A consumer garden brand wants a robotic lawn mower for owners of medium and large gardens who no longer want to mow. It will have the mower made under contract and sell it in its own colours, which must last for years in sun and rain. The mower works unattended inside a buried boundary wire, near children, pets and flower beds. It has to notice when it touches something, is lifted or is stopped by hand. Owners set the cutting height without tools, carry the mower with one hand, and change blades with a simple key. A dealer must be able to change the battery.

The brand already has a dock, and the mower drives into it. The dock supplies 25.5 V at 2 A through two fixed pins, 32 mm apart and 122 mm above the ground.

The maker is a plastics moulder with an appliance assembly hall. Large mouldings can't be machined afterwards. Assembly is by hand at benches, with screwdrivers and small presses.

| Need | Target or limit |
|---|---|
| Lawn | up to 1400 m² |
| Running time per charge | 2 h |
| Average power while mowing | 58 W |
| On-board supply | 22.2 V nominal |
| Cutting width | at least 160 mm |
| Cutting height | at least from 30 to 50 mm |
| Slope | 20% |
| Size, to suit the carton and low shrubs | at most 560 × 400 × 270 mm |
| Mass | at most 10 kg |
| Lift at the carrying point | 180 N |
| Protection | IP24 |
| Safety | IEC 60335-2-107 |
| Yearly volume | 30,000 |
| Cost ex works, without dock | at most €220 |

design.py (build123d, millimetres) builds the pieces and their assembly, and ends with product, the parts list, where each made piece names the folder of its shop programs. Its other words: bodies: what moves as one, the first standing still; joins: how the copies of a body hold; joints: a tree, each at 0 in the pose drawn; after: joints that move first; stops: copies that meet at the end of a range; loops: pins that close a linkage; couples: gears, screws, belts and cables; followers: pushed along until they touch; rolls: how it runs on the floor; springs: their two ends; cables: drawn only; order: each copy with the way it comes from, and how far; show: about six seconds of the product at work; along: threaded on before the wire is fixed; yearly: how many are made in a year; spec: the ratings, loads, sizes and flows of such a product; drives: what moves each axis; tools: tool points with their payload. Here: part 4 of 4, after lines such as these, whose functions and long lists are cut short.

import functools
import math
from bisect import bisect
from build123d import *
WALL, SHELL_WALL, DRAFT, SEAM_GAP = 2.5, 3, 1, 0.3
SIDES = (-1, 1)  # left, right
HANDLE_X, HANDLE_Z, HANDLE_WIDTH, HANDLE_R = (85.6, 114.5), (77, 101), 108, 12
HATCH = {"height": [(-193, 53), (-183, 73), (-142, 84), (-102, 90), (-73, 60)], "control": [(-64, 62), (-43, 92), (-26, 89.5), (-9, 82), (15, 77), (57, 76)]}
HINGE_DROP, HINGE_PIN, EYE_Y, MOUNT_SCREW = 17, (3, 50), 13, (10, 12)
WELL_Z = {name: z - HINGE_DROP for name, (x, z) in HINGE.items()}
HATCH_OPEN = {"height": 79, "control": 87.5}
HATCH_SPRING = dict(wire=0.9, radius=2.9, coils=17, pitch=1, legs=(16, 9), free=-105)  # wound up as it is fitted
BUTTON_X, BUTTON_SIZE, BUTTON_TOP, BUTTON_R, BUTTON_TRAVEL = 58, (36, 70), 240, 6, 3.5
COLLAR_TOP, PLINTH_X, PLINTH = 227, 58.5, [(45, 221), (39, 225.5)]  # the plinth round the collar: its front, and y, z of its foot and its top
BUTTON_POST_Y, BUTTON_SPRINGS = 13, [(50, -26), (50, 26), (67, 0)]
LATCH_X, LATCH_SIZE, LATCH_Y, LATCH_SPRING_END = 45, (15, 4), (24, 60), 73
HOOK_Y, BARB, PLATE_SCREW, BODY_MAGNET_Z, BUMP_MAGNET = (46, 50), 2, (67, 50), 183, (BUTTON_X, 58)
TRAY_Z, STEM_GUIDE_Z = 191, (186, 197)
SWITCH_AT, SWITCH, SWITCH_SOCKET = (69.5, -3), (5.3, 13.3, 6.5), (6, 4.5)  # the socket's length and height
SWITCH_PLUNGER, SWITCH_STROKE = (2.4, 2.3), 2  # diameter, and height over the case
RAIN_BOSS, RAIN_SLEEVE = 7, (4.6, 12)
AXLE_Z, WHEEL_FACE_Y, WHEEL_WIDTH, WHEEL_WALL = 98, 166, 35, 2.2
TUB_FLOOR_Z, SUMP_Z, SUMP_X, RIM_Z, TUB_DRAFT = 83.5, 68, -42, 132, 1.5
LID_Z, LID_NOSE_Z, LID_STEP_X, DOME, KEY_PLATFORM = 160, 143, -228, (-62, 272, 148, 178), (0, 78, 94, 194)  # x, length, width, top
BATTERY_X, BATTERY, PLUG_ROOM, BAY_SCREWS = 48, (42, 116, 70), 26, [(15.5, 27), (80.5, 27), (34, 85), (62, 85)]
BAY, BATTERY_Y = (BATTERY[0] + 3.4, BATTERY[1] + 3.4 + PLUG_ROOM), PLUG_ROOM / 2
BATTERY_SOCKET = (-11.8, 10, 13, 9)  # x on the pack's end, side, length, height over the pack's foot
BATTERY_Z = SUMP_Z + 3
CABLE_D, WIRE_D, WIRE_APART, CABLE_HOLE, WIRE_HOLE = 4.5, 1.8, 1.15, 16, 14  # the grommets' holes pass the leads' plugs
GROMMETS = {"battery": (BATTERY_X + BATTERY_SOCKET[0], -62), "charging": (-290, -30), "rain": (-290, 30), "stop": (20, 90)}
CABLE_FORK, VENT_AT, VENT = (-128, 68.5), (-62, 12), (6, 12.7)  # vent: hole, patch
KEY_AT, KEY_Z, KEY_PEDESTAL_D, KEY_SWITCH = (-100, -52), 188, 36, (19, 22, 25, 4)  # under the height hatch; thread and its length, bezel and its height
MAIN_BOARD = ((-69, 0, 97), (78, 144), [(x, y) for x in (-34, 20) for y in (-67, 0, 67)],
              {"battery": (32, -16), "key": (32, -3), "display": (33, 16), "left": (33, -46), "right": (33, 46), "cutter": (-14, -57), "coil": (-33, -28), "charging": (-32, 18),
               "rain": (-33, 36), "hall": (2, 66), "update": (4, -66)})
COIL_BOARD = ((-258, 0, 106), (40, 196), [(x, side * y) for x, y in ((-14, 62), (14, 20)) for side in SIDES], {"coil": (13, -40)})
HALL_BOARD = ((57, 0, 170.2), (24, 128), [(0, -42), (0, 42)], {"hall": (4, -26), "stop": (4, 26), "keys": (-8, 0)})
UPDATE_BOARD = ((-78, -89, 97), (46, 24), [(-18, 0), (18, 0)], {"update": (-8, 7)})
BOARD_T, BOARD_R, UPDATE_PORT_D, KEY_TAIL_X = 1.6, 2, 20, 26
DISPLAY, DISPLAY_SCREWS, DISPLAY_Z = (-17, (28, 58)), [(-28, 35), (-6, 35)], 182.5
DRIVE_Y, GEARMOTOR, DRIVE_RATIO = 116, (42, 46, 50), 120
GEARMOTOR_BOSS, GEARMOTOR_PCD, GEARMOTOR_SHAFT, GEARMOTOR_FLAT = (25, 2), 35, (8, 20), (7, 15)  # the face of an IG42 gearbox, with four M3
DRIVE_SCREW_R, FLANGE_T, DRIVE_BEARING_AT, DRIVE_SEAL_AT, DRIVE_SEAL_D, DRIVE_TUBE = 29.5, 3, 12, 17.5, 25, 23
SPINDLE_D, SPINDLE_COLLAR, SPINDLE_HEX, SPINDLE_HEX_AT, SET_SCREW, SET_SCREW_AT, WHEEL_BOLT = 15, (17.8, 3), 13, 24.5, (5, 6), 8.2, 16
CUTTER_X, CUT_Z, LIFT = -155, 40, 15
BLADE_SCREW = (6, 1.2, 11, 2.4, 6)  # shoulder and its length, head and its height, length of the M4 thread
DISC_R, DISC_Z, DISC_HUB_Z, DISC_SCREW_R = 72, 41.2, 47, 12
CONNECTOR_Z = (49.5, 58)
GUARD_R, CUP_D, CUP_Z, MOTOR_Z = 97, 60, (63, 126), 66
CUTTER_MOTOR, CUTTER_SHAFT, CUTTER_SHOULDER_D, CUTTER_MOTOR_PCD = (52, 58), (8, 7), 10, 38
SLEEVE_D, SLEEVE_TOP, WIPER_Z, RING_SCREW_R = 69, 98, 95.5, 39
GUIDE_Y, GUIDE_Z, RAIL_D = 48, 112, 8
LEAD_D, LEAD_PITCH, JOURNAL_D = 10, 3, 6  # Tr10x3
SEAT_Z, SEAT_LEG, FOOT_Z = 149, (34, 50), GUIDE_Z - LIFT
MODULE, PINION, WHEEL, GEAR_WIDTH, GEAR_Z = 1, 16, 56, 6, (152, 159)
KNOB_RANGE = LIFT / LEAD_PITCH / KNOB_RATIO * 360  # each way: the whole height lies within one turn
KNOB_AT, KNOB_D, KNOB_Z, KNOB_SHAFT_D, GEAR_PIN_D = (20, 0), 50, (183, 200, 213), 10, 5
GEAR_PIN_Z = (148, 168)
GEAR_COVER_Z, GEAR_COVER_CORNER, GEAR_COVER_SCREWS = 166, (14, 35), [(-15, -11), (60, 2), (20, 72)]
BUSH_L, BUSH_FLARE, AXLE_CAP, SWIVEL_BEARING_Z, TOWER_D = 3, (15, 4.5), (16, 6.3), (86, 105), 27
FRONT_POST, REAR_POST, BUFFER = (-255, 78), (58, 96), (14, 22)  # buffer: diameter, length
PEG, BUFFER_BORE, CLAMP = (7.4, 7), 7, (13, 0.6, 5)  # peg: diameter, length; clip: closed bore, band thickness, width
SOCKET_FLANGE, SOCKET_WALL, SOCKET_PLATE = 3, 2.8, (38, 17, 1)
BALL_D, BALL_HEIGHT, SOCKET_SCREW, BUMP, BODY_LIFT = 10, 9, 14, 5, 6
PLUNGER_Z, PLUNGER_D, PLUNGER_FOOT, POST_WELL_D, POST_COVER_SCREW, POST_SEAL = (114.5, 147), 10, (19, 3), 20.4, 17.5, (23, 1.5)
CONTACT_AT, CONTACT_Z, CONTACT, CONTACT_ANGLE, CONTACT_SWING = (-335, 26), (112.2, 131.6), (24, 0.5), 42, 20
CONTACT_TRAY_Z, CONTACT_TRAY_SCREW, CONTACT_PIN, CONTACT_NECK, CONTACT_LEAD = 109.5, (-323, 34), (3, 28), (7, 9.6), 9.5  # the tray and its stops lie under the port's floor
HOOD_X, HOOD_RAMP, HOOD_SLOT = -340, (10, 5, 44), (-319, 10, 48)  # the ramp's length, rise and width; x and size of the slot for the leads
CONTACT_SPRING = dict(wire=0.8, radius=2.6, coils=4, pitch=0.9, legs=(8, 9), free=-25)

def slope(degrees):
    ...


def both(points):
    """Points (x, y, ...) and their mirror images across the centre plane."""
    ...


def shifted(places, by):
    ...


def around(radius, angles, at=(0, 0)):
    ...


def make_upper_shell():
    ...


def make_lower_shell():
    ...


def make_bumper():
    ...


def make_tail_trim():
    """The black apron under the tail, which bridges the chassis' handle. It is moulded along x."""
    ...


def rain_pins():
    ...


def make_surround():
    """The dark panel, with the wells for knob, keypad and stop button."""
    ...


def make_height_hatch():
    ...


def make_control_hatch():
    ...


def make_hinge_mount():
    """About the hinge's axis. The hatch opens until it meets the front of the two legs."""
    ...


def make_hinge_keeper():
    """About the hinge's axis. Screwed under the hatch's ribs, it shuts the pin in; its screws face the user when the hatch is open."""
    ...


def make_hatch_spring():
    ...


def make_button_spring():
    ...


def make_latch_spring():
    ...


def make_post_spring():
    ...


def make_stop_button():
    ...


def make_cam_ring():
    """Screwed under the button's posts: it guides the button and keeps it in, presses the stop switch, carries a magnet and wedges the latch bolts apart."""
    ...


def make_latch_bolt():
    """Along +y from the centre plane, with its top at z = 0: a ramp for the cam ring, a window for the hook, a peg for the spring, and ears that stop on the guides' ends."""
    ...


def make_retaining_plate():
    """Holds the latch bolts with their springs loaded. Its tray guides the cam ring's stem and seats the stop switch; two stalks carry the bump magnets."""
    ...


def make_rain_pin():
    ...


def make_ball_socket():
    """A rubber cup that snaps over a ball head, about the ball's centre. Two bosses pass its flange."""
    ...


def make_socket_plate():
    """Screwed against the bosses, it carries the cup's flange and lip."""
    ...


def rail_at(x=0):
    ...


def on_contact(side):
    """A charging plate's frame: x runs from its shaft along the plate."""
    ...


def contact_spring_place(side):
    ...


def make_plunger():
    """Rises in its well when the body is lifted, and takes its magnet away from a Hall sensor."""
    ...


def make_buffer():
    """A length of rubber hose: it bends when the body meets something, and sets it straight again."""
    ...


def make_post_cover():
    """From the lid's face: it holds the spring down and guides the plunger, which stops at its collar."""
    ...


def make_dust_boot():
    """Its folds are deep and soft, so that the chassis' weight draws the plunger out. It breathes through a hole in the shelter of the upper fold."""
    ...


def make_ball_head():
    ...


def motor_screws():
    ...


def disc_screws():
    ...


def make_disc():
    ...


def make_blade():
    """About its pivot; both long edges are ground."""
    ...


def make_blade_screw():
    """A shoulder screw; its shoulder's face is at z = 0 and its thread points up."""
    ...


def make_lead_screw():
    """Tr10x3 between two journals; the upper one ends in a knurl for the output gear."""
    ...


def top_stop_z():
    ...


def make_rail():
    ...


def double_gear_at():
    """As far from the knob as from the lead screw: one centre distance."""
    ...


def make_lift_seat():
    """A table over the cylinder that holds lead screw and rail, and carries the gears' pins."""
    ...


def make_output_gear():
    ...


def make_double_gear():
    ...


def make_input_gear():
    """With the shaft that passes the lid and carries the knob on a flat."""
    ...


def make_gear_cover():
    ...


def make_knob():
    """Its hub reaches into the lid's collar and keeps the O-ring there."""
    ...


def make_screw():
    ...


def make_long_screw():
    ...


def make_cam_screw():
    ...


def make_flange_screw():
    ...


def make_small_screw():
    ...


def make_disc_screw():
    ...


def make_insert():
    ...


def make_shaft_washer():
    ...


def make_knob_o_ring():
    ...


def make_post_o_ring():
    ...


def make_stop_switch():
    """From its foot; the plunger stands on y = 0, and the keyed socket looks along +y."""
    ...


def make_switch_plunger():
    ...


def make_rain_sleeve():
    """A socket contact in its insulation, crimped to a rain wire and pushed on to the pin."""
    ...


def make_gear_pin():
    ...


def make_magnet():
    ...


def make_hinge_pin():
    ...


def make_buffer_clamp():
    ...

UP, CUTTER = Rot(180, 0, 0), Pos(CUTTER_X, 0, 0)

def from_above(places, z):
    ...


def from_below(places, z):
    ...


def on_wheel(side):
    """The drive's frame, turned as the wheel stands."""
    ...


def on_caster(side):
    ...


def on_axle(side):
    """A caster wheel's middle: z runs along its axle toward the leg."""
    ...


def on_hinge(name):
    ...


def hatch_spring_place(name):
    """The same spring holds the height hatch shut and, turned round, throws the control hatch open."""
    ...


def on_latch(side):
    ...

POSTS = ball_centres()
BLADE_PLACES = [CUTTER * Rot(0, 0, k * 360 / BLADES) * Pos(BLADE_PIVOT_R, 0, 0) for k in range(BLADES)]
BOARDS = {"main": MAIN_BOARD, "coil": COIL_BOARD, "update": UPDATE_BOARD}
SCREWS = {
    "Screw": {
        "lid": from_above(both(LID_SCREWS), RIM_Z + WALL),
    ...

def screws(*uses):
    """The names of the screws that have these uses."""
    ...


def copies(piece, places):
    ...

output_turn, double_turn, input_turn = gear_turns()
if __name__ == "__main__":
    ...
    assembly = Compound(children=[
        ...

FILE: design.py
        *copies(make_shaft_washer(), [CUTTER * place for place in from_above([(0, 0)], CONNECTOR_Z[0] - 1) + from_above(motor_screws(), CUP_Z[0] - 1)]),  # Shaft washer
        *copies(make_disc_screw(), [CUTTER * place for place in from_below([(0, 0)], CONNECTOR_Z[0] - 1) + from_below(disc_screws(), DISC_HUB_Z)]),  # Disc screw
        CUTTER * make_disc(),  # Disc-1
        *copies(make_insert(), [place * Pos(0, 0, DISC_Z) * UP for place in BLADE_PLACES]),  # Insert
        *copies(make_blade(), [place * Pos(0, 0, CUT_Z) for place in BLADE_PLACES]),  # Blade
        *copies(make_blade_screw(), [place * Pos(0, 0, DISC_Z) for place in BLADE_PLACES]),  # Blade screw
        CUTTER * Pos(0, GUIDE_Y) * make_lead_screw(),  # Lead screw-1
        CUTTER * Pos(*rail_at()) * make_rail(),  # Rail-1
        CUTTER * make_lift_seat(),  # Lift seat-1
        CUTTER * Pos(0, GUIDE_Y) * Rot(0, 0, output_turn) * make_output_gear(),  # Output gear-1
        CUTTER * Pos(*double_gear_at(), GEAR_PIN_Z[0]) * make_gear_pin(),  # Gear pin-1
        CUTTER * Pos(*double_gear_at()) * Rot(0, 0, double_turn) * make_double_gear(),  # Double gear-1
        CUTTER * Pos(*KNOB_AT) * Rot(0, 0, input_turn) * make_input_gear(),  # Input gear-1
        CUTTER * make_gear_cover(),  # Gear cover-1
        CUTTER * Pos(*KNOB_AT, DOME[3] + 2) * make_knob_o_ring(),  # Knob O-ring-1
        CUTTER * Pos(*KNOB_AT) * Rot(0, 0, input_turn) * make_knob(),  # Knob-1
        *copies(make_plunger(), from_above(both([FRONT_POST]), PLUNGER_Z[0])),  # Plunger
        *copies(make_post_spring(), from_above(both([FRONT_POST]), PLUNGER_Z[0] + PLUNGER_FOOT[1])),  # Post spring
        *copies(make_post_o_ring(), from_above(both([FRONT_POST]), LID_NOSE_Z - 0.58)),  # Post O-ring
        *copies(make_post_cover(), from_above(both([FRONT_POST]), LID_NOSE_Z)),  # Post cover
        *copies(make_dust_boot(), from_above(both([FRONT_POST]), LID_NOSE_Z + WALL)),  # Dust boot
        *copies(make_buffer(), [Pos(x, y, z - BALL_HEIGHT - BUFFER[1]) for x, y, z in POSTS]),  # Buffer
        *copies(make_buffer_clamp(), [Pos(x, y, z - BALL_HEIGHT - drop) for x, y, z in POSTS for drop in (BUFFER[1] - PEG[1] + CLAMP[2], PEG[1])]),  # Buffer clamp
        *copies(make_ball_head(), [Pos(x, y, z - BALL_HEIGHT) for x, y, z in POSTS]),  # Ball head
        *copies(make_ball_socket(), [Pos(at) for at in POSTS]),  # Ball socket
        *copies(make_socket_plate(), [Pos(x, y, z - SOCKET_FLANGE - SOCKET_PLATE[2]) for x, y, z in POSTS]),  # Socket plate
        *copies(make_magnet(), from_above(both([FRONT_POST]), PLUNGER_Z[0]) + from_above([(BUTTON_X, 0), *both([BUMP_MAGNET])], BODY_MAGNET_Z)),  # Magnet
        Pos() * make_upper_shell(),  # Upper shell-1
        Pos() * make_lower_shell(),  # Lower shell-1
        Pos() * make_bumper(),  # Bumper-1
        Pos() * make_tail_trim(),  # Tail trim-1
        Pos() * make_surround(),  # Surround-1
        *copies(make_rain_pin(), [Pos(at) for at in rain_pins()]),  # Rain pin
        *copies(make_rain_sleeve(), [Pos(x, y, z - RAIN_BOSS) for x, y, z in rain_pins()]),  # Rain sleeve
        Pos() * make_height_hatch(),  # Height hatch-1
        Pos() * make_control_hatch(),  # Control hatch-1
        *copies(make_hinge_mount(), [on_hinge(name) for name in HATCH]),  # Hinge mount
        *copies(make_hinge_keeper(), [on_hinge(name) for name in HATCH]),  # Hinge keeper
        *copies(make_hinge_pin(), [on_hinge(name) * Pos(0, HINGE_PIN[1] / 2) * Rot(90, 0, 0) for name in HATCH]),  # Hinge pin
        *copies(make_hatch_spring(), [hatch_spring_place(name) for name in HATCH]),  # Hatch spring
        Pos() * make_stop_button(),  # Stop button-1
        *copies(make_button_spring(), from_above(BUTTON_SPRINGS, WELL_Z["control"])),  # Button spring
        Pos() * make_cam_ring(),  # Cam ring-1
        *copies(make_latch_bolt(), [on_latch(side) for side in SIDES]),  # Latch bolt
        *copies(make_latch_spring(), [on_latch(side) * Pos(0, LATCH_Y[1], -LATCH_SIZE[1] / 2) * Rot(-90, 0, 0) for side in SIDES]),  # Latch spring
        Pos() * make_retaining_plate(),  # Retaining plate-1
        Pos(SWITCH_AT[0], 0, TRAY_Z) * make_stop_switch(),  # Stop switch-1
        Pos(SWITCH_AT[0], 0, TRAY_Z) * make_switch_plunger(),  # Switch plunger-1
        *copies(make_screw(), sum(SCREWS["Screw"].values(), [])),  # Screw
        *copies(make_flange_screw(), sum(SCREWS["Flange screw"].values(), [])),  # Flange screw
        *copies(make_small_screw(), sum(SCREWS["Small screw"].values(), [])),  # Small screw
        *copies(make_long_screw(), sum(SCREWS["Long screw"].values(), [])),  # Long screw
        *copies(make_cam_screw(), SCREWS["Cam screw"]["cam"]),  # Cam screw
    ])


# ======== The product

X, Y, Z, BACK_X, DOWN = [1, 0, 0], [0, 1, 0], [0, 0, 1], [-1, 0, 0], [0, 0, -1]
HANDS = [("left", -1, 1), ("right", 1, 2)]  # name, side, number of its copies
BLACK, SLATE, GREY, WHITE, RUBBER = "#2b2b2c plastic", "#2e3642 plastic", "#45484c plastic", "#e8e6de plastic", "black rubber"
LEAN = math.degrees(math.asin(BUMP / (BALL_HEIGHT + BUFFER[1] / 2)))


def made(material, finish, **more):
    return {"material": material, "finish": finish, **more}


def bought(name, material, finish, grams, **more):
    return {"bought": name, "material": material, "finish": finish, "grams": grams, **more}


def thread(male, d, pitch, first, last):
    return {"male": male, "d": d, "pitch": pitch, "from": list(first), "to": list(last)}


def n(piece, *numbers):
    return [f"{piece}-{k}" for k in numbers]


def spot(place, *at):
    return list((place * Pos(*at)).position)


def put(names, way=None, travel=20, **more):
    return {"put": names if isinstance(names, list) else [names], **({"from": list(way), "travel": travel} if way else {}), **more}


def group(name, way, travel, *group_steps, **more):
    return [{"group": name, "steps": list(group_steps)}, put("@" + name, way, travel, **more)]


def hinge(name, on, moves, at, axis, **more):
    return {"name": name, "type": "hinge", "on": on, "moves": moves, "at": list(at), "axis": axis, **more}


def slide(name, on, moves, at, axis, travel, **more):
    return {"name": name, "type": "slide", "on": on, "moves": moves, "at": list(at), "axis": axis, "range": travel, **more}


def spring_tips(place, wire, radius, coils, pitch, legs, free):
    return spot(place, radius, -legs[0], 0), spot(place, -legs[1], radius, pitch * (coils + 0.25))

def socket(board, name, z=None):
    """Where a lead plugs into a board, or the point at the height z over it."""
    return (*shifted([board[3][name]], board[0])[0], z or board[0][2] + BOARD_T)


def plugged(name, z):
    """A lead's last run, down into the main board."""
    return [socket(MAIN_BOARD, name, z), socket(MAIN_BOARD, name)]


def lead(d, finish, *corners, moving=()):
    """A cable in straight runs and bends of 3.4 diameters. moving: the points before these that another body carries, with a free loop between."""
    points = [Vector(corner) for corner in corners]
    ways = [(b - a).normalized() for a, b in zip(points, points[1:])]
    through = [(points[0], ways[0])]
    for corner, before, after in zip(points[1:], ways, ways[1:]):
        back = 3.4 * d * slope(before.get_angle(after) / 2)
        through += [(corner - before * back, before), (corner + after * back, after)]
    return {"d": d, "finish": finish, "through": [*moving, *(["chassis", list(at), list(way)] for at, way in (*through, (points[-1], ways[-1])))]}


def paired(side, *corners):
    """One wire of a pair; both end at the same height."""
    return [Vector(corner) + Vector(1, 1, k < len(corners)) * side * WIRE_APART for k, corner in enumerate(corners, 1)]


def caster_bearing(k):
    return [f"Caster bearing inner-{k}", f"Caster bearing outer-{k}"]


def caster_steps(hand, side, k):
    out, back, b = [0, side, 0], [0, -side, 0], 4 * (k - 1)
    wheel = group(f"{hand} caster wheel", back, 40, put(f"Caster half-{2 * k - 1}"), put(f"Caster half-{2 * k}", back), put(caster_bearing(b + 3), out),
                  put(f"Bearing spacer-{2 * k}", back), put(caster_bearing(b + 4), back))
    return [put(caster_bearing(b + 1), DOWN), put(f"Bearing spacer-{2 * k - 1}", Z, 45), put(caster_bearing(b + 2), Z, 40),
            *group(f"{hand} caster", DOWN, 45, put(f"{hand.title()} leg-1"), put(f"Leg bush-{2 * k}", back, 45), *wheel, put(f"Leg washer-{2 * k}", back), put(f"Axle cap-{2 * k}", back), put(f"Leg bush-{2 * k - 1}", Z, 45)),
            put(f"Leg washer-{2 * k - 1}", Z, 30), put(f"Axle cap-{2 * k - 1}", Z, 30), put(f"Tower cap-{k}", Z, 30)]


def drive_steps(hand, side, k):
    """The bearing is pressed into the flange by its outer ring, and the spindle into the bearing against its inner ring. The gearmotor then slides in with no force,
    and the set screw is tightened through the flange's hole."""
    out, back = [0, side, 0], [0, -side, 0]
    return [*group(f"{hand} drive", out, 105, put(f"Drive flange-{k}"), put([f"Wheel bearing inner-{k}", f"Wheel bearing outer-{k}"], out, 20),
                   *group(f"{hand} spindle", back, 50, put(f"Spindle-{k}"), put(f"Set screw-{k}", Plane(on_wheel(side)).x_dir, 12)), put(f"Shaft seal-{k}", out, 35),
                   put(f"Drive O-ring-{k}", back), put([f"Gearmotor-{k}", f"Gearmotor output-{k}"], back, 25), put(n("Gearmotor screw", *range(4 * k - 3, 4 * k + 1)), out, 45), put(f"Access plug-{k}", X)),
            put(screws(f"drive {side}"), out, 45)]


def wheel_steps(hand, side, k):
    out, back = [0, side, 0], [0, -side, 0]
    return [*group(f"{hand} wheel", out, 35, put(f"Outer core-{k}"), put(f"Tread-{k}", back, 40), put(f"Weight ring-{k}", back), put(f"Inner core-{k}", back, 35), put(screws(f"wheel {side}"), back)),
            put(f"Wheel bolt-{k}", out, 30)]


def hatch_steps(name, k, **more):
    return [*group(f"{name} hatch", Z, 45, put(f"Hinge mount-{k}"), put(f"Hatch spring-{k}", Z, 25), put(f"Hinge pin-{k}", Y, 60), put(f"{name.title()} hatch-1", Z, 30),
                   put(f"Hinge keeper-{k}", X, 25), put(screws(f"{name} keeper"), DOWN), **more), put(screws(name), DOWN, 30)]


PIECES = {
    "Upper shell": made("ASA", "#ff7526 plastic"), "Lower shell": made("ASA", BLACK), "Bumper": made("TPE", "#4d5456 plastic"), "Tail trim": made("ASA", BLACK),
    "Handle": made("PA6-GF30", BLACK), "Guide ring": made("acetal (POM)", WHITE), "Access plug": made("rubber EPDM", RUBBER),
    "Surround": made("ASA", SLATE), "Height hatch": made("ASA", SLATE), "Control hatch": made("ASA", SLATE), "Hinge mount": made("acetal (POM)", BLACK), "Hinge keeper": made("PA6-GF30", BLACK),
    "Hatch spring": made("stainless spring steel 301", "stainless steel", flexible=True), "Stop button": made("ASA", "#dc0f28 plastic"),
    "Button spring": made("stainless steel 304", "stainless steel"), "Cam ring": made("PBT-GF30", WHITE), "Latch bolt": made("acetal (POM)", WHITE),
    "Latch spring": made("stainless steel 304", "stainless steel"), "Retaining plate": made("ABS", BLACK), "Rain pin": made("stainless steel 304", "stainless steel"),
    "Ball socket": made("rubber EPDM", RUBBER), "Socket plate": made("stainless steel 430", "stainless steel"), "Ball head": made("PA6", WHITE), "Buffer": made("rubber EPDM", RUBBER),
    "Plunger": made("PA6", WHITE), "Post spring": made("stainless steel 304", "stainless steel"), "Post cover": made("PA6", BLACK), "Dust boot": made("rubber EPDM", RUBBER),
    "Tub": made("PP-GF30", GREY), "Lid": made("PP-GF30", GREY), "Chassis seal": made("silicone", "white rubber"), "Battery cover": made("PP-GF30", GREY), "Battery seal": made("silicone", "white rubber"),
    "Key platform": made("ABS", GREY), "Platform seal": made("silicone", "white rubber"), "Ballast": made("cast iron", "black paint"), "Port plug": made("rubber EPDM", RUBBER),
    "Cable grommet": made("rubber EPDM", RUBBER), "Wire grommet": made("rubber EPDM", RUBBER), "Tower cap": made("rubber EPDM", RUBBER),
    "Main board": made("FR4", "green"), "Coil board": made("FR4", "green"), "Hall board": made("FR4", "green"), "Update board": made("FR4", "green"),
    "Contact tray": made("PA6-GF30", BLACK), "Charging plate": made("phosphor bronze", "nickel"), "Contact spring": made("stainless spring steel 301", "stainless steel", flexible=True),
    "Drive flange": made("PA6-GF30", BLACK), "Spindle": made("stainless steel 303", "stainless steel"),
    "Outer core": made("ASA", "#242425 plastic"), "Inner core": made("ASA", "#242425 plastic"), "Tread": made("TPE", "#2a2a2c plastic"), "Weight ring": made("mild steel S235", "zinc steel"),
    "Left leg": made("structural steel S355", "zinc steel"), "Right leg": made("structural steel S355", "zinc steel"), "Caster half": made("PP", BLACK), "Leg bush": made("acetal (POM)", WHITE),
    "Bearing spacer": made("acetal (POM)", WHITE),
    "Cylinder": made("PP-GF30", BLACK), "Cylinder cap": made("acetal (POM)", BLACK, threads=[thread(False, LEAD_D, LEAD_PITCH, (0, GUIDE_Y, GUIDE_Z), (0, GUIDE_Y, CUP_Z[1] + WALL))]),
    "Wiper": made("rubber EPDM", RUBBER), "Guard": made("PP", BLACK), "Disc connector": made("aluminium A380", "aluminium"), "Disc": made("PA6-GF30", BLACK),
    "Blade": made("stainless steel 420", "stainless steel"), "Lead screw": made("stainless steel 304", "stainless steel", threads=[thread(True, LEAD_D, LEAD_PITCH, (0, 0, FOOT_Z), (0, 0, top_stop_z() - 0.2))]),
    "Rail": made("stainless steel 304", "stainless steel"), "Lift seat": made("PP-GF30", BLACK), "Output gear": made("acetal (POM)", WHITE), "Double gear": made("PA6", WHITE),
    "Input gear": made("acetal (POM)", WHITE), "Gear cover": made("ABS", BLACK), "Knob": made("ABS", "#ff7526 plastic"),
}
GEARMOTOR_NAME = f"brushless geared motor 42 mm 18 V 15 W, {DRIVE_RATIO}:1, with Hall sensors"
CUTTER_MOTOR_NAME = "brushless motor 52 mm 18 V 50 W 3400 rpm, with Hall sensors and sealed bearings"
KEY_NAME = "panel key switch 19 mm, 10 A 30 V DC, IP65, key comes out when off"
SWITCH_NAME = "sealed snap-action micro switch 13.3 x 5.3 x 6.5, IP67, normally closed, 0.1 A 30 V DC, gold contacts, stroke 2, with a keyed two-pole socket"
BOUGHT = {
    "Stop switch": bought(SWITCH_NAME, "PBT", "black plastic", 0.9), "Switch plunger": bought(SWITCH_NAME, "POM", "white plastic", 0.1),
    "Gearmotor": bought(GEARMOTOR_NAME, "steel", "steel", 520, threads=[thread(False, 3, 0.5, (*at, 0), (*at, -7)) for at in around(GEARMOTOR_PCD / 2, range(0, 360, 90))]),
    "Gearmotor output": bought(GEARMOTOR_NAME, "steel", "steel", 45),
    "Cutter motor": bought(CUTTER_MOTOR_NAME, "steel", "aluminium", 340, threads=[thread(False, 4, 0.7, (*at, 0), (*at, 8.5)) for at in motor_screws()]),
    "Cutter rotor": bought(CUTTER_MOTOR_NAME, "steel", "steel", 140, threads=[thread(False, 4, 0.7, (0, 0, CONNECTOR_Z[0] + 0.3 - MOTOR_Z), (0, 0, CONNECTOR_Z[0] + 10.3 - MOTOR_Z))]),
    "Battery": bought("lithium-ion battery pack 22.2 V 6.0 Ah, 6S2P 18650, with protection board and thermistor", "ABS", "#1d4fb0 plastic", 650),
    "Battery pad": bought("self-adhesive foam pad 30 x 40 x 4", "foam", "black foam", 0.7),
    "Display": bought("graphic LCD module 128 x 64, 3.3 V, SPI", "FR4", "#56645a plastic", 22),
    "Keypad": bought("self-adhesive membrane keypad, nine keys on one common line, with window and a ten-way tail", "PET", "#20242a plastic", 8),
    "Buffer clamp": bought("stepless low-profile hose clip 13 mm, 5 wide", "stainless steel", "stainless steel", 1.1),
    "Key switch": bought(KEY_NAME, "zinc", "chrome", 28, threads=[thread(True, KEY_SWITCH[0], 1, (0, 0, 0), (0, 0, KEY_SWITCH[1]))]),
    "Safety key": bought(KEY_NAME, "brass", "nickel", 16),
    "Key nut": bought("thin panel nut M19x1, hexagon 22, 3 thick, brass", "brass", "nickel", 3.5, threads=[thread(False, KEY_SWITCH[0], 1, (0, 0, 0), (0, 0, 3))]),
    "Vent": bought("weldable vent patch 12.7 mm, porous membrane on a PP carrier, IP67, passes air and sound", "PP", "white plastic", 0.05),
    "Rain sleeve": bought("insulated crimp socket contact for a 2.5 mm pin", "brass", "black plastic", 0.5),
    "Shaft seal": bought("rotary shaft seal 15 x 25 x 5, type A, nbr", "rubber NBR", RUBBER, 3),
    "Axle cap": bought("push-on retaining ring with cap, 16 x 6.3, for an 8 mm shaft", "steel", "zinc steel", 1.5),
    "Wheel bolt": bought("hex flange bolt M8 x 16, class 8.8, black, DIN 6921, with locking and sealing patch", "steel", "blackened steel", 14, threads=[thread(True, 8, 1.25, (0, 0, 0), (0, 0, -WHEEL_BOLT))]),
    "Blade screw": bought("mower blade shoulder screw M4, shoulder 6 x 1.2, hardened, with locking patch", "steel", "zinc steel", 2.4, threads=[thread(True, 4, 0.7, (0, 0, 0), (0, 0, BLADE_SCREW[4]))]),
    **{f"Caster bearing {part}": bought("sealed ball bearing 608-2RS, 8 x 22 x 7", "steel", "steel", grams) for part, grams in (("inner", 4), ("outer", 8))},
    "Shaft washer": bought("large washer M4, 4.3 x 12 x 1, DIN 9021", "steel", "zinc steel", 0.8),
    # Gearmotor, disc, motor and set screws come with a locking patch, and the gearmotor screws with a sealing ring under the head; both are left undrawn
    **{name: {"bought": size} for name, size in {
        "Screw": "TAPPING 3.5x9.5", "Long screw": "TAPPING 3.5x19", "Flange screw": "TAPPING 3.5x13", "Small screw": "TAPPING 2.9x9.5", "Gearmotor screw": "ISO7045 M3x8",
        "Disc screw": "ISO7045 M4x8", "Motor screw": "ISO7045 M4x10", "Set screw": "ISO4026 M5x6", "Insert": "INSERT M4x6", "Magnet": "MAGNET 6x3",
        "Hinge pin": "ISO2338 3x50", "Contact shaft": "ISO2338 3x28", "Drive O-ring": "ORING 45x2", "Knob O-ring": "ORING 9.5x2",
        "Gear pin": "ISO2338 5x20", "Key O-ring": "ORING 19x1.5", "Leg washer": "ISO7089 M8", "Post O-ring": "ORING 23x1.5", "Cam screw": "TAPPING 3.5x32",
        "Wheel bearing inner": "BEARING 6802", "Wheel bearing outer": "BEARING 6802"}.items()},
}
POST_NAMES = [f"{hand} {end} post" for end in ("front", "rear") for hand, _, _ in HANDS]

# Rails, all on the main board:
#   22.2 V: from the pack by the battery lead, a 10 A fuse and the key switch on its lead; 2.6 A on average. The motors are wound for 18 V, so they keep their speed as the pack runs down.
#   22.2 V for the three motor bridges, 10.6 A at most: from that rail by a 35 A transistor, which is on only while the stop latch is armed.
#   25.5 V, 2 A: from the dock by the charging wires, a 3 A fuse, a switch and a diode, to the pack's side of the key switch. The switch is on only while the controller pulses it:
#     from 0 to 45 C on the pack's thermistor, and until the pack rests at 24.9 V.
#   5 V, 0.5 A: step-down converter, fed from the key switch or the dock, for the motors' Hall sensors. 3.3 V, 0.4 A: linear regulator, for controller, radio, sensors, display and stop loop.
# Wheel motors, 1.1 A rated: an L6235 each, limited to 2.1 A. Cutter motor, 3.3 A rated: an AMT49413 with six 69 A transistors, limited to 6.4 A; it brakes with 15 A.
#   Each has one lead for phases and Hall sensors.
# Stop button: its normally closed switch rides on the body with it, in a loop by the stop wires and the Hall lead. A press or a broken wire clears the latch, which cuts the bridges'
#   supply and brakes the cutter until START is keyed. The controller also reads the button's magnet, as a second channel.
# Bump: two linear sensors on the Hall board, by the Hall lead. Their sum shows a push from ahead, and their difference a push on either side of the nose.
# Boundary coils and lift switches: coil board, by the coil lead. A lifted front post, or a broken lead, brakes the cutter without the controller. Tilt: inertial sensor on the main board.
# Rain pins: an analogue input, by the rain wires. Keypad: by its tail to a resistor ladder on the Hall board, and on by the Hall lead. USB port: update board, by the update lead.
# Rain and stop wires lie in loops on the lid, to be plugged in with the body held 190 over it. The lid's leads reach with it raised 95, and the battery's with the pack outside its bay.
LEAD_Z = {"rain": 118, "coil": 122, "charging": 128, "motor": 135, "key": 141.5, "loop": 148.8, "sensor": 151, "nose": 157, "display": 158, "battery": 164}
BATTERY_PLUG = (GROMMETS["battery"][0], BATTERY_Y - BATTERY[1] / 2 - BATTERY_SOCKET[2] + BATTERY_SOCKET[1] / 2)
BATTERY_LOOP, FORK_Y = (BATTERY_PLUG[0] + 6.8 * CABLE_D + 0.1, BATTERY_PLUG[1]), CABLE_FORK[1]
SWITCH_PLUG = (SWITCH_AT[0], SWITCH_AT[1] + SWITCH[1] / 2 + SWITCH_SOCKET[0], TRAY_Z + SWITCH[2] - SWITCH_SOCKET[1] / 2)
CABLES = [
    lead(CABLE_D, RUBBER, (*BATTERY_PLUG, BATTERY_Z + BATTERY_SOCKET[3] + BATTERY_SOCKET[1] / 2), (*BATTERY_PLUG, 136), (*BATTERY_LOOP, 136), (*BATTERY_LOOP, 90), (*GROMMETS["battery"], 90),
         (*GROMMETS["battery"], LEAD_Z["battery"]), (GROMMETS["battery"][0], -28, LEAD_Z["battery"]), *plugged("battery", LEAD_Z["battery"])),
    lead(CABLE_D, RUBBER, (*KEY_AT, KEY_Z - KEY_SWITCH[1] - 6), *((*at, LEAD_Z["key"]) for at in (KEY_AT, (6, KEY_AT[1]), (6, -3))), *plugged("key", LEAD_Z["key"])),
    *(lead(CABLE_D, RUBBER, (0, side * (DRIVE_Y - sum(GEARMOTOR[1:])), AXLE_Z), (0, side * 3, AXLE_Z), (0, side * 3, LEAD_Z["motor"]), *plugged(hand, LEAD_Z["motor"])) for hand, side, _ in HANDS),
    lead(CABLE_D, RUBBER, (socket(MAIN_BOARD, "cutter")[0], -32, CUP_Z[1] - CABLE_D), *plugged("cutter", CUP_Z[1] - CABLE_D),
         moving=[["cylinder", [CUTTER_X + x, 0, CUP_Z[1] - CABLE_D], X] for x in (CUTTER_MOTOR[0] / 2, CUP_D / 2 + 8)]),
    lead(4, "grey rubber", socket(COIL_BOARD, "coil"), socket(COIL_BOARD, "coil", LEAD_Z["coil"]), *((x, -FORK_Y, LEAD_Z["coil"]) for x in (-213, -102)), *plugged("coil", LEAD_Z["coil"])),
    lead(3, "grey rubber", socket(UPDATE_BOARD, "update"), socket(UPDATE_BOARD, "update", 116), *plugged("update", 116)),
    lead(4, "grey rubber", socket(HALL_BOARD, "hall", HALL_BOARD[0][2]), socket(HALL_BOARD, "hall", LEAD_Z["sensor"]), *((5, y, LEAD_Z["sensor"]) for y in (-44, 66)), *plugged("hall", LEAD_Z["sensor"])),
    lead(3.5, "grey rubber", (DISPLAY[0] + 8, 16, DISPLAY_Z), *((*at, LEAD_Z["display"]) for at in ((DISPLAY[0] + 8, 16), (DISPLAY[0] + 8, 50), (-75, 50), (-75, 16))), *plugged("display", LEAD_Z["display"])),
    lead(0.5, "grey plastic", (KEY_TAIL_X, 0, KEY_PLATFORM[3]), (KEY_TAIL_X, 0, LEAD_Z["sensor"]), socket(HALL_BOARD, "keys", LEAD_Z["sensor"]), socket(HALL_BOARD, "keys", HALL_BOARD[0][2])),
    *(lead(WIRE_D, colour, *paired(side, (HOOD_SLOT[0], side * 19, RIM_Z), *((*at, LEAD_Z["nose"]) for at in ((HOOD_SLOT[0], side * 19), GROMMETS["charging"])),
                                   *((*at, LEAD_Z["charging"]) for at in (GROMMETS["charging"], (-240, 30), (-210, FORK_Y), (-101, FORK_Y), (-88, 40))), *plugged("charging", LEAD_Z["charging"])),
           moving=[[f"{hand} contact", spot(on_contact(side), CONTACT_LEAD, -side * (CONTACT_PIN[0] / 2 + 0.35), sum(CONTACT_Z) / 2), [0.7, side * 0.7, 0.1]]])
      for (hand, side, _), colour in zip(HANDS, (RUBBER, "red rubber"))),
    *(lead(WIRE_D, "white rubber", *paired(side, *((*at, LEAD_Z["loop"]) for at in ((-277, -20), (-277, -56), (-234, -56), (-234, 56), (-272, 56))), *((*at, LEAD_Z["nose"]) for at in ((-282, 44), GROMMETS["rain"])),
                                           *((*at, LEAD_Z["rain"]) for at in (GROMMETS["rain"], (-262, 30), (-240, 46), (-213, FORK_Y), (-102, FORK_Y))), *plugged("rain", LEAD_Z["rain"])),
           moving=[["body", [x, y, z - RAIN_BOSS - RAIN_SLEEVE[1]], DOWN]])
      for side, (x, y, z) in zip(SIDES, rain_pins())),
    *(lead(WIRE_D, "yellow rubber", *paired(side, (81, 55, LID_Z + 14), *((*at, LID_Z + 3) for at in ((81, 82), (-52, 82), (-52, 98), (-10, 98))), (6, 94, LID_Z + 12), (*GROMMETS["stop"], LID_Z + 12),
                                            (*GROMMETS["stop"], LEAD_Z["loop"]), socket(HALL_BOARD, "stop", LEAD_Z["loop"]), socket(HALL_BOARD, "stop", HALL_BOARD[0][2])),
           moving=[["body", [SWITCH_PLUG[0] + side * WIRE_APART, SWITCH_PLUG[1] + run, SWITCH_PLUG[2]], Y] for run in (0, 10)])
      for side in SIDES),
]

product = {
    "name": "Robotic lawn mower",
    "yearly": 30000,
    "pieces": {**{name: {"folder": name.lower().replace(" ", "_"), **spec} for name, spec in PIECES.items()}, **BOUGHT},
    "bodies": {
        "chassis": ["Tub-1"],
        **{f"{hand} wheel": [f"{piece}-{k}" for piece in ("Gearmotor output", "Spindle", "Set screw", "Wheel bearing inner", "Outer core", "Inner core", "Tread", "Weight ring", "Wheel bolt")]
           + screws(f"wheel {side}") for hand, side, k in HANDS},
        **{f"{hand} caster": [f"{hand.title()} leg-1", *n("Caster bearing inner", *range(4 * k - 3, 4 * k + 1)), *(c for piece in ("Leg bush", "Bearing spacer", "Leg washer", "Axle cap") for c in n(piece, 2 * k - 1, 2 * k))]
           for hand, _, k in HANDS},
        **{f"{hand} caster wheel": n("Caster half", 2 * k - 1, 2 * k) + n("Caster bearing outer", 4 * k - 1, 4 * k) for hand, _, k in HANDS},
        "key": ["Safety key-1"],
        "knob": ["Knob-1", "Input gear-1", *screws("knob")],
        "double gear": ["Double gear-1"],
        "lead screw": ["Lead screw-1", "Output gear-1"],
        "cylinder": ["Cylinder-1", "Cylinder cap-1", "Cutter motor-1", "Drive O-ring-3", "Guard-1", *n("Motor screw", 1, 2, 3, 4), *n("Shaft washer", 2, 3, 4, 5), *screws("cap", "guard")],
        "cutter": ["Cutter rotor-1", "Disc connector-1", "Shaft washer-1", "Disc-1", *n("Disc screw", 1, 2, 3, 4), *n("Insert", 1, 2, 3), *n("Blade screw", 1, 2, 3)],
        **{f"blade {k}": [f"Blade-{k}"] for k in (1, 2, 3)},
        **{f"{hand} contact": [f"Charging plate-{k}"] for hand, _, k in HANDS},
        **{f"{hand} plunger": [f"Plunger-{k}", f"Magnet-{k}", f"Buffer-{k}", *n("Buffer clamp", 2 * k - 1, 2 * k)] for hand, _, k in HANDS},
        **{name: [f"Ball head-{k}"] for k, name in enumerate(POST_NAMES, 1)},
        "body": ["Upper shell-1", "Lower shell-1", "Bumper-1", "Tail trim-1", "Surround-1", "Retaining plate-1", "Stop switch-1", *n("Magnet", 4, 5), *n("Ball socket", 1, 2, 3, 4), *n("Socket plate", 1, 2, 3, 4), *n("Button spring", 1, 2, 3),
                 *(c for piece in ("Rain pin", "Rain sleeve", "Hinge mount", "Hatch spring", "Latch spring") for c in n(piece, 1, 2)), *screws("shells", "surround", "sockets", "trim", "plate", *HATCH)],
        **{f"{name} hatch": [f"{name.title()} hatch-1", f"Hinge pin-{k}", f"Hinge keeper-{k}", *screws(f"{name} keeper")] for k, name in enumerate(HATCH, 1)},
        "stop button": ["Stop button-1", "Cam ring-1", "Magnet-3", *screws("cam")],
        "switch plunger": ["Switch plunger-1"],
        **{f"{hand} latch": [f"Latch bolt-{k}"] for hand, _, k in HANDS},
    },
    "joins": [
        ["Keypad-1", "Key platform-1", "glue"], ["Battery pad-1", "Battery-1", "glue"], ["Vent-1", "Lid-1", "weld"], ["Cable grommet-1", "Tub-1", "snap"],
        ["Bumper-1", "Lower shell-1", "snap"], ["Port plug-1", "Tub-1", "snap"], ["Wire grommet-3", "Lid-1", "snap"], ["Output gear-1", "Lead screw-1", "press"],
        ["Magnet-3", "Cam ring-1", "glue"], *([f"Insert-{k}", "Disc-1", "press"] for k in (1, 2, 3)),
        *(join for k, foot in enumerate(("Plunger-1", "Plunger-2", "Lid-1", "Lid-1"), 1) for join in (
            [f"Buffer-{k}", foot, "press"], [f"Buffer-{k}", f"Ball head-{k}", "press"], *([clip, f"Buffer-{k}", "clamp"] for clip in n("Buffer clamp", 2 * k - 1, 2 * k)))),
        *(join for hand, _, k in HANDS for join in (
            [f"Magnet-{k}", f"Plunger-{k}", "glue"], [f"Rain pin-{k}", "Surround-1", "press"], [f"Dust boot-{k}", f"Post cover-{k}", "press"],
            [f"Magnet-{k + 3}", "Retaining plate-1", "glue"], [f"Access plug-{k}", f"Drive flange-{k}", "press"],
            [f"Rain sleeve-{k}", f"Rain pin-{k}", "press"], [f"Wire grommet-{k}", "Lid-1", "snap"], [f"Tower cap-{k}", "Tub-1", "press"],
            [f"Wheel bearing outer-{k}", f"Drive flange-{k}", "press"], [f"Wheel bearing inner-{k}", f"Spindle-{k}", "press"], [f"Shaft seal-{k}", f"Drive flange-{k}", "press"],
            [f"Caster half-{2 * k - 1}", f"Caster half-{2 * k}", "press"], *([f"Axle cap-{c}", f"{hand.title()} leg-1", "press"] for c in (2 * k - 1, 2 * k)),
            *([f"Caster bearing outer-{4 * k - 3 + c}", seat, "press"] for c, seat in enumerate(("Tub-1", "Tub-1", *n("Caster half", 2 * k - 1, 2 * k)))))),
    ],
    "joints": [
        *(joint for hand, side, k in HANDS for joint in (
            hinge(f"{hand} wheel", "chassis", f"{hand} wheel", (0, side * (DRIVE_Y + DRIVE_BEARING_AT), AXLE_Z), Y),
            hinge(f"{hand} swivel", "chassis", f"{hand} caster", spot(on_caster(side), 0, 0, sum(SWIVEL_BEARING_Z) / 2), Z),
            hinge(f"{hand} caster wheel", f"{hand} caster", f"{hand} caster wheel", spot(on_axle(side), 0, 0, 0), Y),
            hinge(f"{hand} contact", "chassis", f"{hand} contact", spot(on_contact(side), 0, 0, sum(CONTACT_Z) / 2), [0, 0, side], range=[0, CONTACT_SWING]),
            slide(f"{hand} lift", "chassis", f"{hand} plunger", (FRONT_POST[0], side * FRONT_POST[1], LID_NOSE_Z), Z, [0, BODY_LIFT]))),
        hinge("key", "chassis", "key", (*KEY_AT, KEY_Z), Z, range=[0, 90]),  # turned off, the key draws out of the core
        # The greased lead screw holds the cutter up by the friction of its thread and its foot; the O-ring's drag on the knob's shaft keeps it from creeping as the cutter shakes
        hinge("knob", "chassis", "knob", spot(CUTTER, *KNOB_AT, GEAR_COVER_Z), Z, range=[-KNOB_RANGE, KNOB_RANGE], holds_by=["Knob O-ring-1", "Input gear-1"]),
        hinge("double gear", "chassis", "double gear", spot(CUTTER, *double_gear_at(), GEAR_Z[1]), Z),
        hinge("lead screw", "chassis", "lead screw", spot(CUTTER, 0, GUIDE_Y, SEAT_Z), Z),
        slide("height", "chassis", "cylinder", spot(CUTTER, 0, 0, SLEEVE_TOP), Z, [-LIFT, LIFT]),
        hinge("cutter", "cylinder", "cutter", spot(CUTTER, 0, 0, MOTOR_Z), Z),
        *(hinge(f"blade {k}", "cutter", f"blade {k}", spot(place, 0, 0, CUT_Z), Z) for k, place in enumerate(BLADE_PLACES, 1)),
        *(hinge("bump" if k == 3 else name, f"{name.split()[0]} plunger" if k < 3 else "chassis", name, (x, y, z - BALL_HEIGHT - BUFFER[1] / 2), Y, range=[-LEAN, LEAN], flexes=f"Buffer-{k}",
                after={"left lift": 0, "right lift": 0})
          for k, (name, (x, y, z)) in enumerate(zip(POST_NAMES, POSTS), 1)),
        hinge("body pitch", POST_NAMES[2], "body", POSTS[2], Y),
        *(hinge(f"{name} hatch", "body", f"{name} hatch", spot(on_hinge(name), 0, 0, 0), [0, -1, 0], range=[0, HATCH_OPEN[name]], **({"after": {"stop": BUTTON_TRAVEL}} if name == "control" else {}))
          for name in HATCH),
        slide("stop", "body", "stop button", (BUTTON_X, 0, COLLAR_TOP), DOWN, [0, BUTTON_TRAVEL]),
        slide("stop switch", "body", "switch plunger", (SWITCH_AT[0], 0, TRAY_Z + SWITCH[2]), DOWN, [0, SWITCH_STROKE]),
        *(slide(f"{hand} latch", "body", f"{hand} latch", spot(on_latch(side), 0, HOOK_Y[0], -LATCH_SIZE[1] / 2), [0, side, 0], [0, BUTTON_TRAVEL]) for hand, side, _ in HANDS),
    ],
    "loops": [{"between": ["body", POST_NAMES[k]], "at": list(POSTS[k]), "type": "ball", "axis": Y} for k in (0, 1, 3)],
    "stops": [
        {"joint": "height", "at": -LIFT, "between": ["Cylinder cap-1", "Tub-1"]}, {"joint": "height", "at": LIFT, "between": ["Cylinder cap-1", "Lift seat-1"]},
        {"joint": "stop", "at": 0, "between": ["Cam ring-1", "Surround-1"]}, {"joint": "stop", "at": BUTTON_TRAVEL, "between": ["Stop button-1", "Surround-1"]},
        *({"joint": "bump", "at": way * LEAN, "between": ["Surround-1", "Lid-1"]} for way in (-1, 1)),
        {"joint": "height hatch", "at": 0, "between": ["Height hatch-1", "Surround-1"]},
        *({"joint": f"{name} hatch", "at": HATCH_OPEN[name], "between": [f"{name.title()} hatch-1", f"Hinge mount-{k}"]} for k, name in enumerate(HATCH, 1)),
        *(stop for hand, _, k in HANDS for stop in (
            {"joint": f"{hand} lift", "at": 0, "between": [f"Plunger-{k}", "Lid-1"]}, {"joint": f"{hand} lift", "at": BODY_LIFT, "between": [f"Plunger-{k}", f"Post cover-{k}"]},
            *({"joint": f"{hand} contact", "at": at, "between": [f"Charging plate-{k}", "Contact tray-1"]} for at in (0, CONTACT_SWING)))),
    ],
    "couples": [
        {"follows": "double gear", "drive": "knob", "ratio": -WHEEL / PINION, "between": ["Double gear-1", "Input gear-1"]},
        {"follows": "lead screw", "drive": "double gear", "ratio": -WHEEL / PINION, "between": ["Output gear-1", "Double gear-1"]},
        {"follows": "height", "drive": "lead screw", "ratio": -LEAD_PITCH / 360, "between": ["Cylinder cap-1", "Lead screw-1"]},
    ],
    "followers": [*({"joint": f"{hand} latch", "between": [f"Latch bolt-{k}", "Cam ring-1"], "toward": -1} for hand, _, k in HANDS),
                  {"joint": "stop switch", "between": ["Switch plunger-1", "Cam ring-1"], "toward": -1}],
    "springs": [
        *({"copy": f"Button spring-{k}", "from": ["body", [x, y, WELL_Z["control"]]], "to": ["stop button", [x, y, BUTTON_TOP - WALL]]} for k, (x, y) in enumerate(BUTTON_SPRINGS, 1)),
        *({"copy": f"Hatch spring-{k}", **dict(zip(("from", "to"), map(list, zip(("body", f"{name} hatch"), spring_tips(hatch_spring_place(name), **HATCH_SPRING)))))} for k, name in enumerate(HATCH, 1)),
        *(spring for hand, side, k in HANDS for spring in (
            {"copy": f"Latch spring-{k}", "from": [f"{hand} latch", spot(on_latch(side), 0, LATCH_Y[1], -LATCH_SIZE[1] / 2)], "to": ["body", spot(on_latch(side), 0, LATCH_SPRING_END, -LATCH_SIZE[1] / 2)]},
            {"copy": f"Post spring-{k}", "from": [f"{hand} plunger", [FRONT_POST[0], side * FRONT_POST[1], PLUNGER_Z[0] + PLUNGER_FOOT[1]]], "to": ["chassis", [FRONT_POST[0], side * FRONT_POST[1], LID_NOSE_Z]]},
            {"copy": f"Contact spring-{k}", **dict(zip(("from", "to"), map(list, zip(("chassis", f"{hand} contact"), spring_tips(contact_spring_place(side), **CONTACT_SPRING)))))})),
    ],
    "rolls": {"along": BACK_X, "wheels": [*([f"{hand} wheel", f"Tread-{k}"] for hand, _, k in HANDS), *([f"{hand} caster wheel", *n("Caster half", 2 * k - 1, 2 * k)] for hand, _, k in HANDS)]},
    # Wheels: 0.034 N m at 4200 rpm through 120:1 at 65% gives 2.6 N m at 35 rpm, 22 m/min on the lugs. Cutter: 50 W at 3400 rpm.
    "drives": [*({"joint": f"{hand} wheel", "by": [f"Gearmotor-{k}", f"Gearmotor output-{k}"], "rated": 2.6, "peak": 5, "speed": 214} for hand, _, k in HANDS),
               {"joint": "cutter", "by": ["Cutter motor-1", "Cutter rotor-1"], "rated": 0.14, "peak": 0.28, "speed": 20400}],
    "tools": [{"on": "Disc-1", "at": [CUTTER_X, 0, CUT_Z], "payload_kg": 0}],
    "cables": CABLES,
    "order": [
        put("Tub-1"),
        *(step for hand in HANDS for step in caster_steps(*hand) + drive_steps(*hand)),
        put(n("Ballast", 1, 2), Z, 60), put(screws("ballast"), Z, 50), put("Cable grommet-1", Z), put("Port plug-1", DOWN), put("Handle-1", DOWN, 45), put(screws("handle"), DOWN, 45),
        put("Wiper-1", Z, 45), put("Guide ring-1", Z, 45), put(screws("ring"), Z, 45),
        put(["Main board-1", "Coil board-1", "Update board-1"], Z, 55), put(screws(*BOARDS), Z, 55),
        # The lead screw's thread, shoulders and journals, the rail, and the gears' teeth and bores go in with a PAO grease for plastics, NLGI 2; the wiper stays dry
        *group("cylinder", Z, 90, put("Cylinder-1"), put("Drive O-ring-3", Z, 70), put(["Cutter motor-1", "Cutter rotor-1"], Z, 85),
               put(n("Shaft washer", 2, 3, 4, 5), DOWN), put(n("Motor screw", 1, 2, 3, 4), DOWN), put("Cylinder cap-1", Z), put(screws("cap"), Z), put("Lead screw-1", Z, 45)),
        put("Rail-1", Z, 75), put("Lift seat-1", Z, 65), put(screws("seat"), Z, 70), put("Output gear-1", Z), put("Gear pin-1", Z), put("Double gear-1", Z), put("Input gear-1", Z), put("Gear cover-1", Z, 55), put(screws("gears"), Z, 30),
        put("Chassis seal-1", Z, 75),
        *group("lid", Z, 95, put("Lid-1"), put(n("Wire grommet", 1, 2, 3), Z), put("Vent-1", Z), put("Hall board-1", DOWN, 75), put(screws("hall"), DOWN, 75),
               *group("key switch", Z, 45, put(["Key switch-1", "Safety key-1"]), put("Key O-ring-1", DOWN, 35)), put("Key nut-1", DOWN, 75),
               *group("key platform", Z, 20, put("Key platform-1"), put("Keypad-1", Z), put("Display-1", DOWN), put(screws("display"), DOWN), put("Platform seal-1", DOWN)), put(screws("platform"), Z),
               *group("contacts", DOWN, 30, put("Contact tray-1"), put(n("Contact shaft", 1, 2), Z, 30), put(n("Contact spring", 1, 2), Z, 30), put(n("Charging plate", 1, 2), Z, 30)), put(screws("tray"), DOWN),
               *(step for hand, _, k in HANDS for step in group(f"{hand} plunger", Z, 40, put(f"Plunger-{k}"), put(f"Magnet-{k}", DOWN))),
               put(n("Post spring", 1, 2), Z, 40), put(n("Post O-ring", 1, 2), Z), put(n("Post cover", 1, 2), Z, 35), put(screws("posts"), Z), put(n("Buffer", 1, 2, 3, 4), Z), put(n("Buffer clamp", 1, 3, 5, 7), Z, 30),
               put(n("Dust boot", 1, 2), Z, 35), put(n("Buffer clamp", 2, 4, 6, 8), Z), put(n("Ball head", 1, 2, 3, 4), Z)),  # the clips go on open, and are closed with the pegs in
        put(screws("lid"), Z, 40), put("Knob O-ring-1", Z, 25), put("Knob-1", Z, 25), put(screws("knob"), Z, 25),
        *group("battery", DOWN, 85, put("Battery-1"), put("Battery pad-1", Z)),
        *group("battery cover", DOWN, 20, put("Battery cover-1"), put("Battery seal-1", Z)), put(screws("battery"), DOWN),
        put("Guard-1", DOWN, 30), put(screws("guard"), DOWN, 30), put("Disc connector-1", DOWN), put("Shaft washer-1", DOWN), put("Disc screw-1", DOWN),
        *group("disc", DOWN, 20, put("Disc-1"), put(n("Insert", 1, 2, 3), DOWN)), put(n("Disc screw", 2, 3, 4), DOWN),
        *(step for hand in HANDS for step in wheel_steps(*hand)),

        *group("body", Z, 190, put("Upper shell-1"), put(n("Ball socket", 1, 2, 3, 4), DOWN, 130), put(n("Socket plate", 1, 2, 3, 4), DOWN, 130), put(screws("sockets"), DOWN, 130),
               *group("top", Z, 60, put("Surround-1"), put(n("Rain pin", 1, 2), Z), *hatch_steps("height", 1), put(n("Button spring", 1, 2, 3), Z, 35), put("Stop button-1", Z, 40),
                      *group("cam ring", DOWN, 35, put("Cam ring-1"), put("Magnet-3", DOWN)), put(screws("cam"), DOWN, 45),
                      *group("latch", DOWN, 30, put("Retaining plate-1"), put(n("Magnet", 4, 5), DOWN), put(["Stop switch-1", "Switch plunger-1"], Z), put(n("Latch bolt", 1, 2), Z), put(n("Latch spring", 1, 2), Z)),
                      put(screws("plate"), DOWN), *hatch_steps("control", 2, aside={f"Latch bolt-{k}": [0, side * BUTTON_TRAVEL, 0] for _, side, k in HANDS})),
               put(screws("surround"), DOWN, 130), put("Tail trim-1", DOWN, 80), put(screws("trim"), DOWN, 90),
               *group("lower shell", DOWN, 110, put("Lower shell-1"), put("Bumper-1", BACK_X, 230)), put(screws("shells"), DOWN, 150),
               put(n("Rain sleeve", 1, 2), DOWN, 150)),  # rain and stop wires are plugged in with the body held over the chassis
        put(n("Blade", 1, 2, 3), DOWN), put(n("Blade screw", 1, 2, 3), DOWN),
    ],
    "show": [
        {"move": {"height hatch": HATCH_OPEN["height"]}, "seconds": 0.7}, {"move": {"knob": KNOB_RANGE}, "seconds": 1}, {"move": {"height hatch": 0, "stop": BUTTON_TRAVEL}, "seconds": 0.6},
        {"move": {"control hatch": HATCH_OPEN["control"]}, "seconds": 0.6}, {"move": {"control hatch": 0}, "seconds": 0.6}, {"move": {"stop": 0, "cutter": -360}, "seconds": 0.4},
        {"move": {"roll": 700, "cutter": -3600}, "seconds": 2, "steady": True}, {"move": {"bump": LEAN, "left lift": 0}, "seconds": 0.2},
        {"move": {"bump": 0, "left lift": 0, "roll": 450, "left swivel": 180, "right swivel": -180, "cutter": -5400}, "seconds": 1},
    ],
    "spec": {"size": [500, 355, 240], "grams": 9000, "volts": 22.2, "watts": 58, "ip": 24, "run_hours": 2,
             "loads": [{"on": "Handle-1", "newtons": 180, "way": Z, "at": [sum(HANDLE_X) / 2, 0, HANDLE_Z[1] - SHELL_WALL]}]},  # twice its weight, for a brisk lift
}
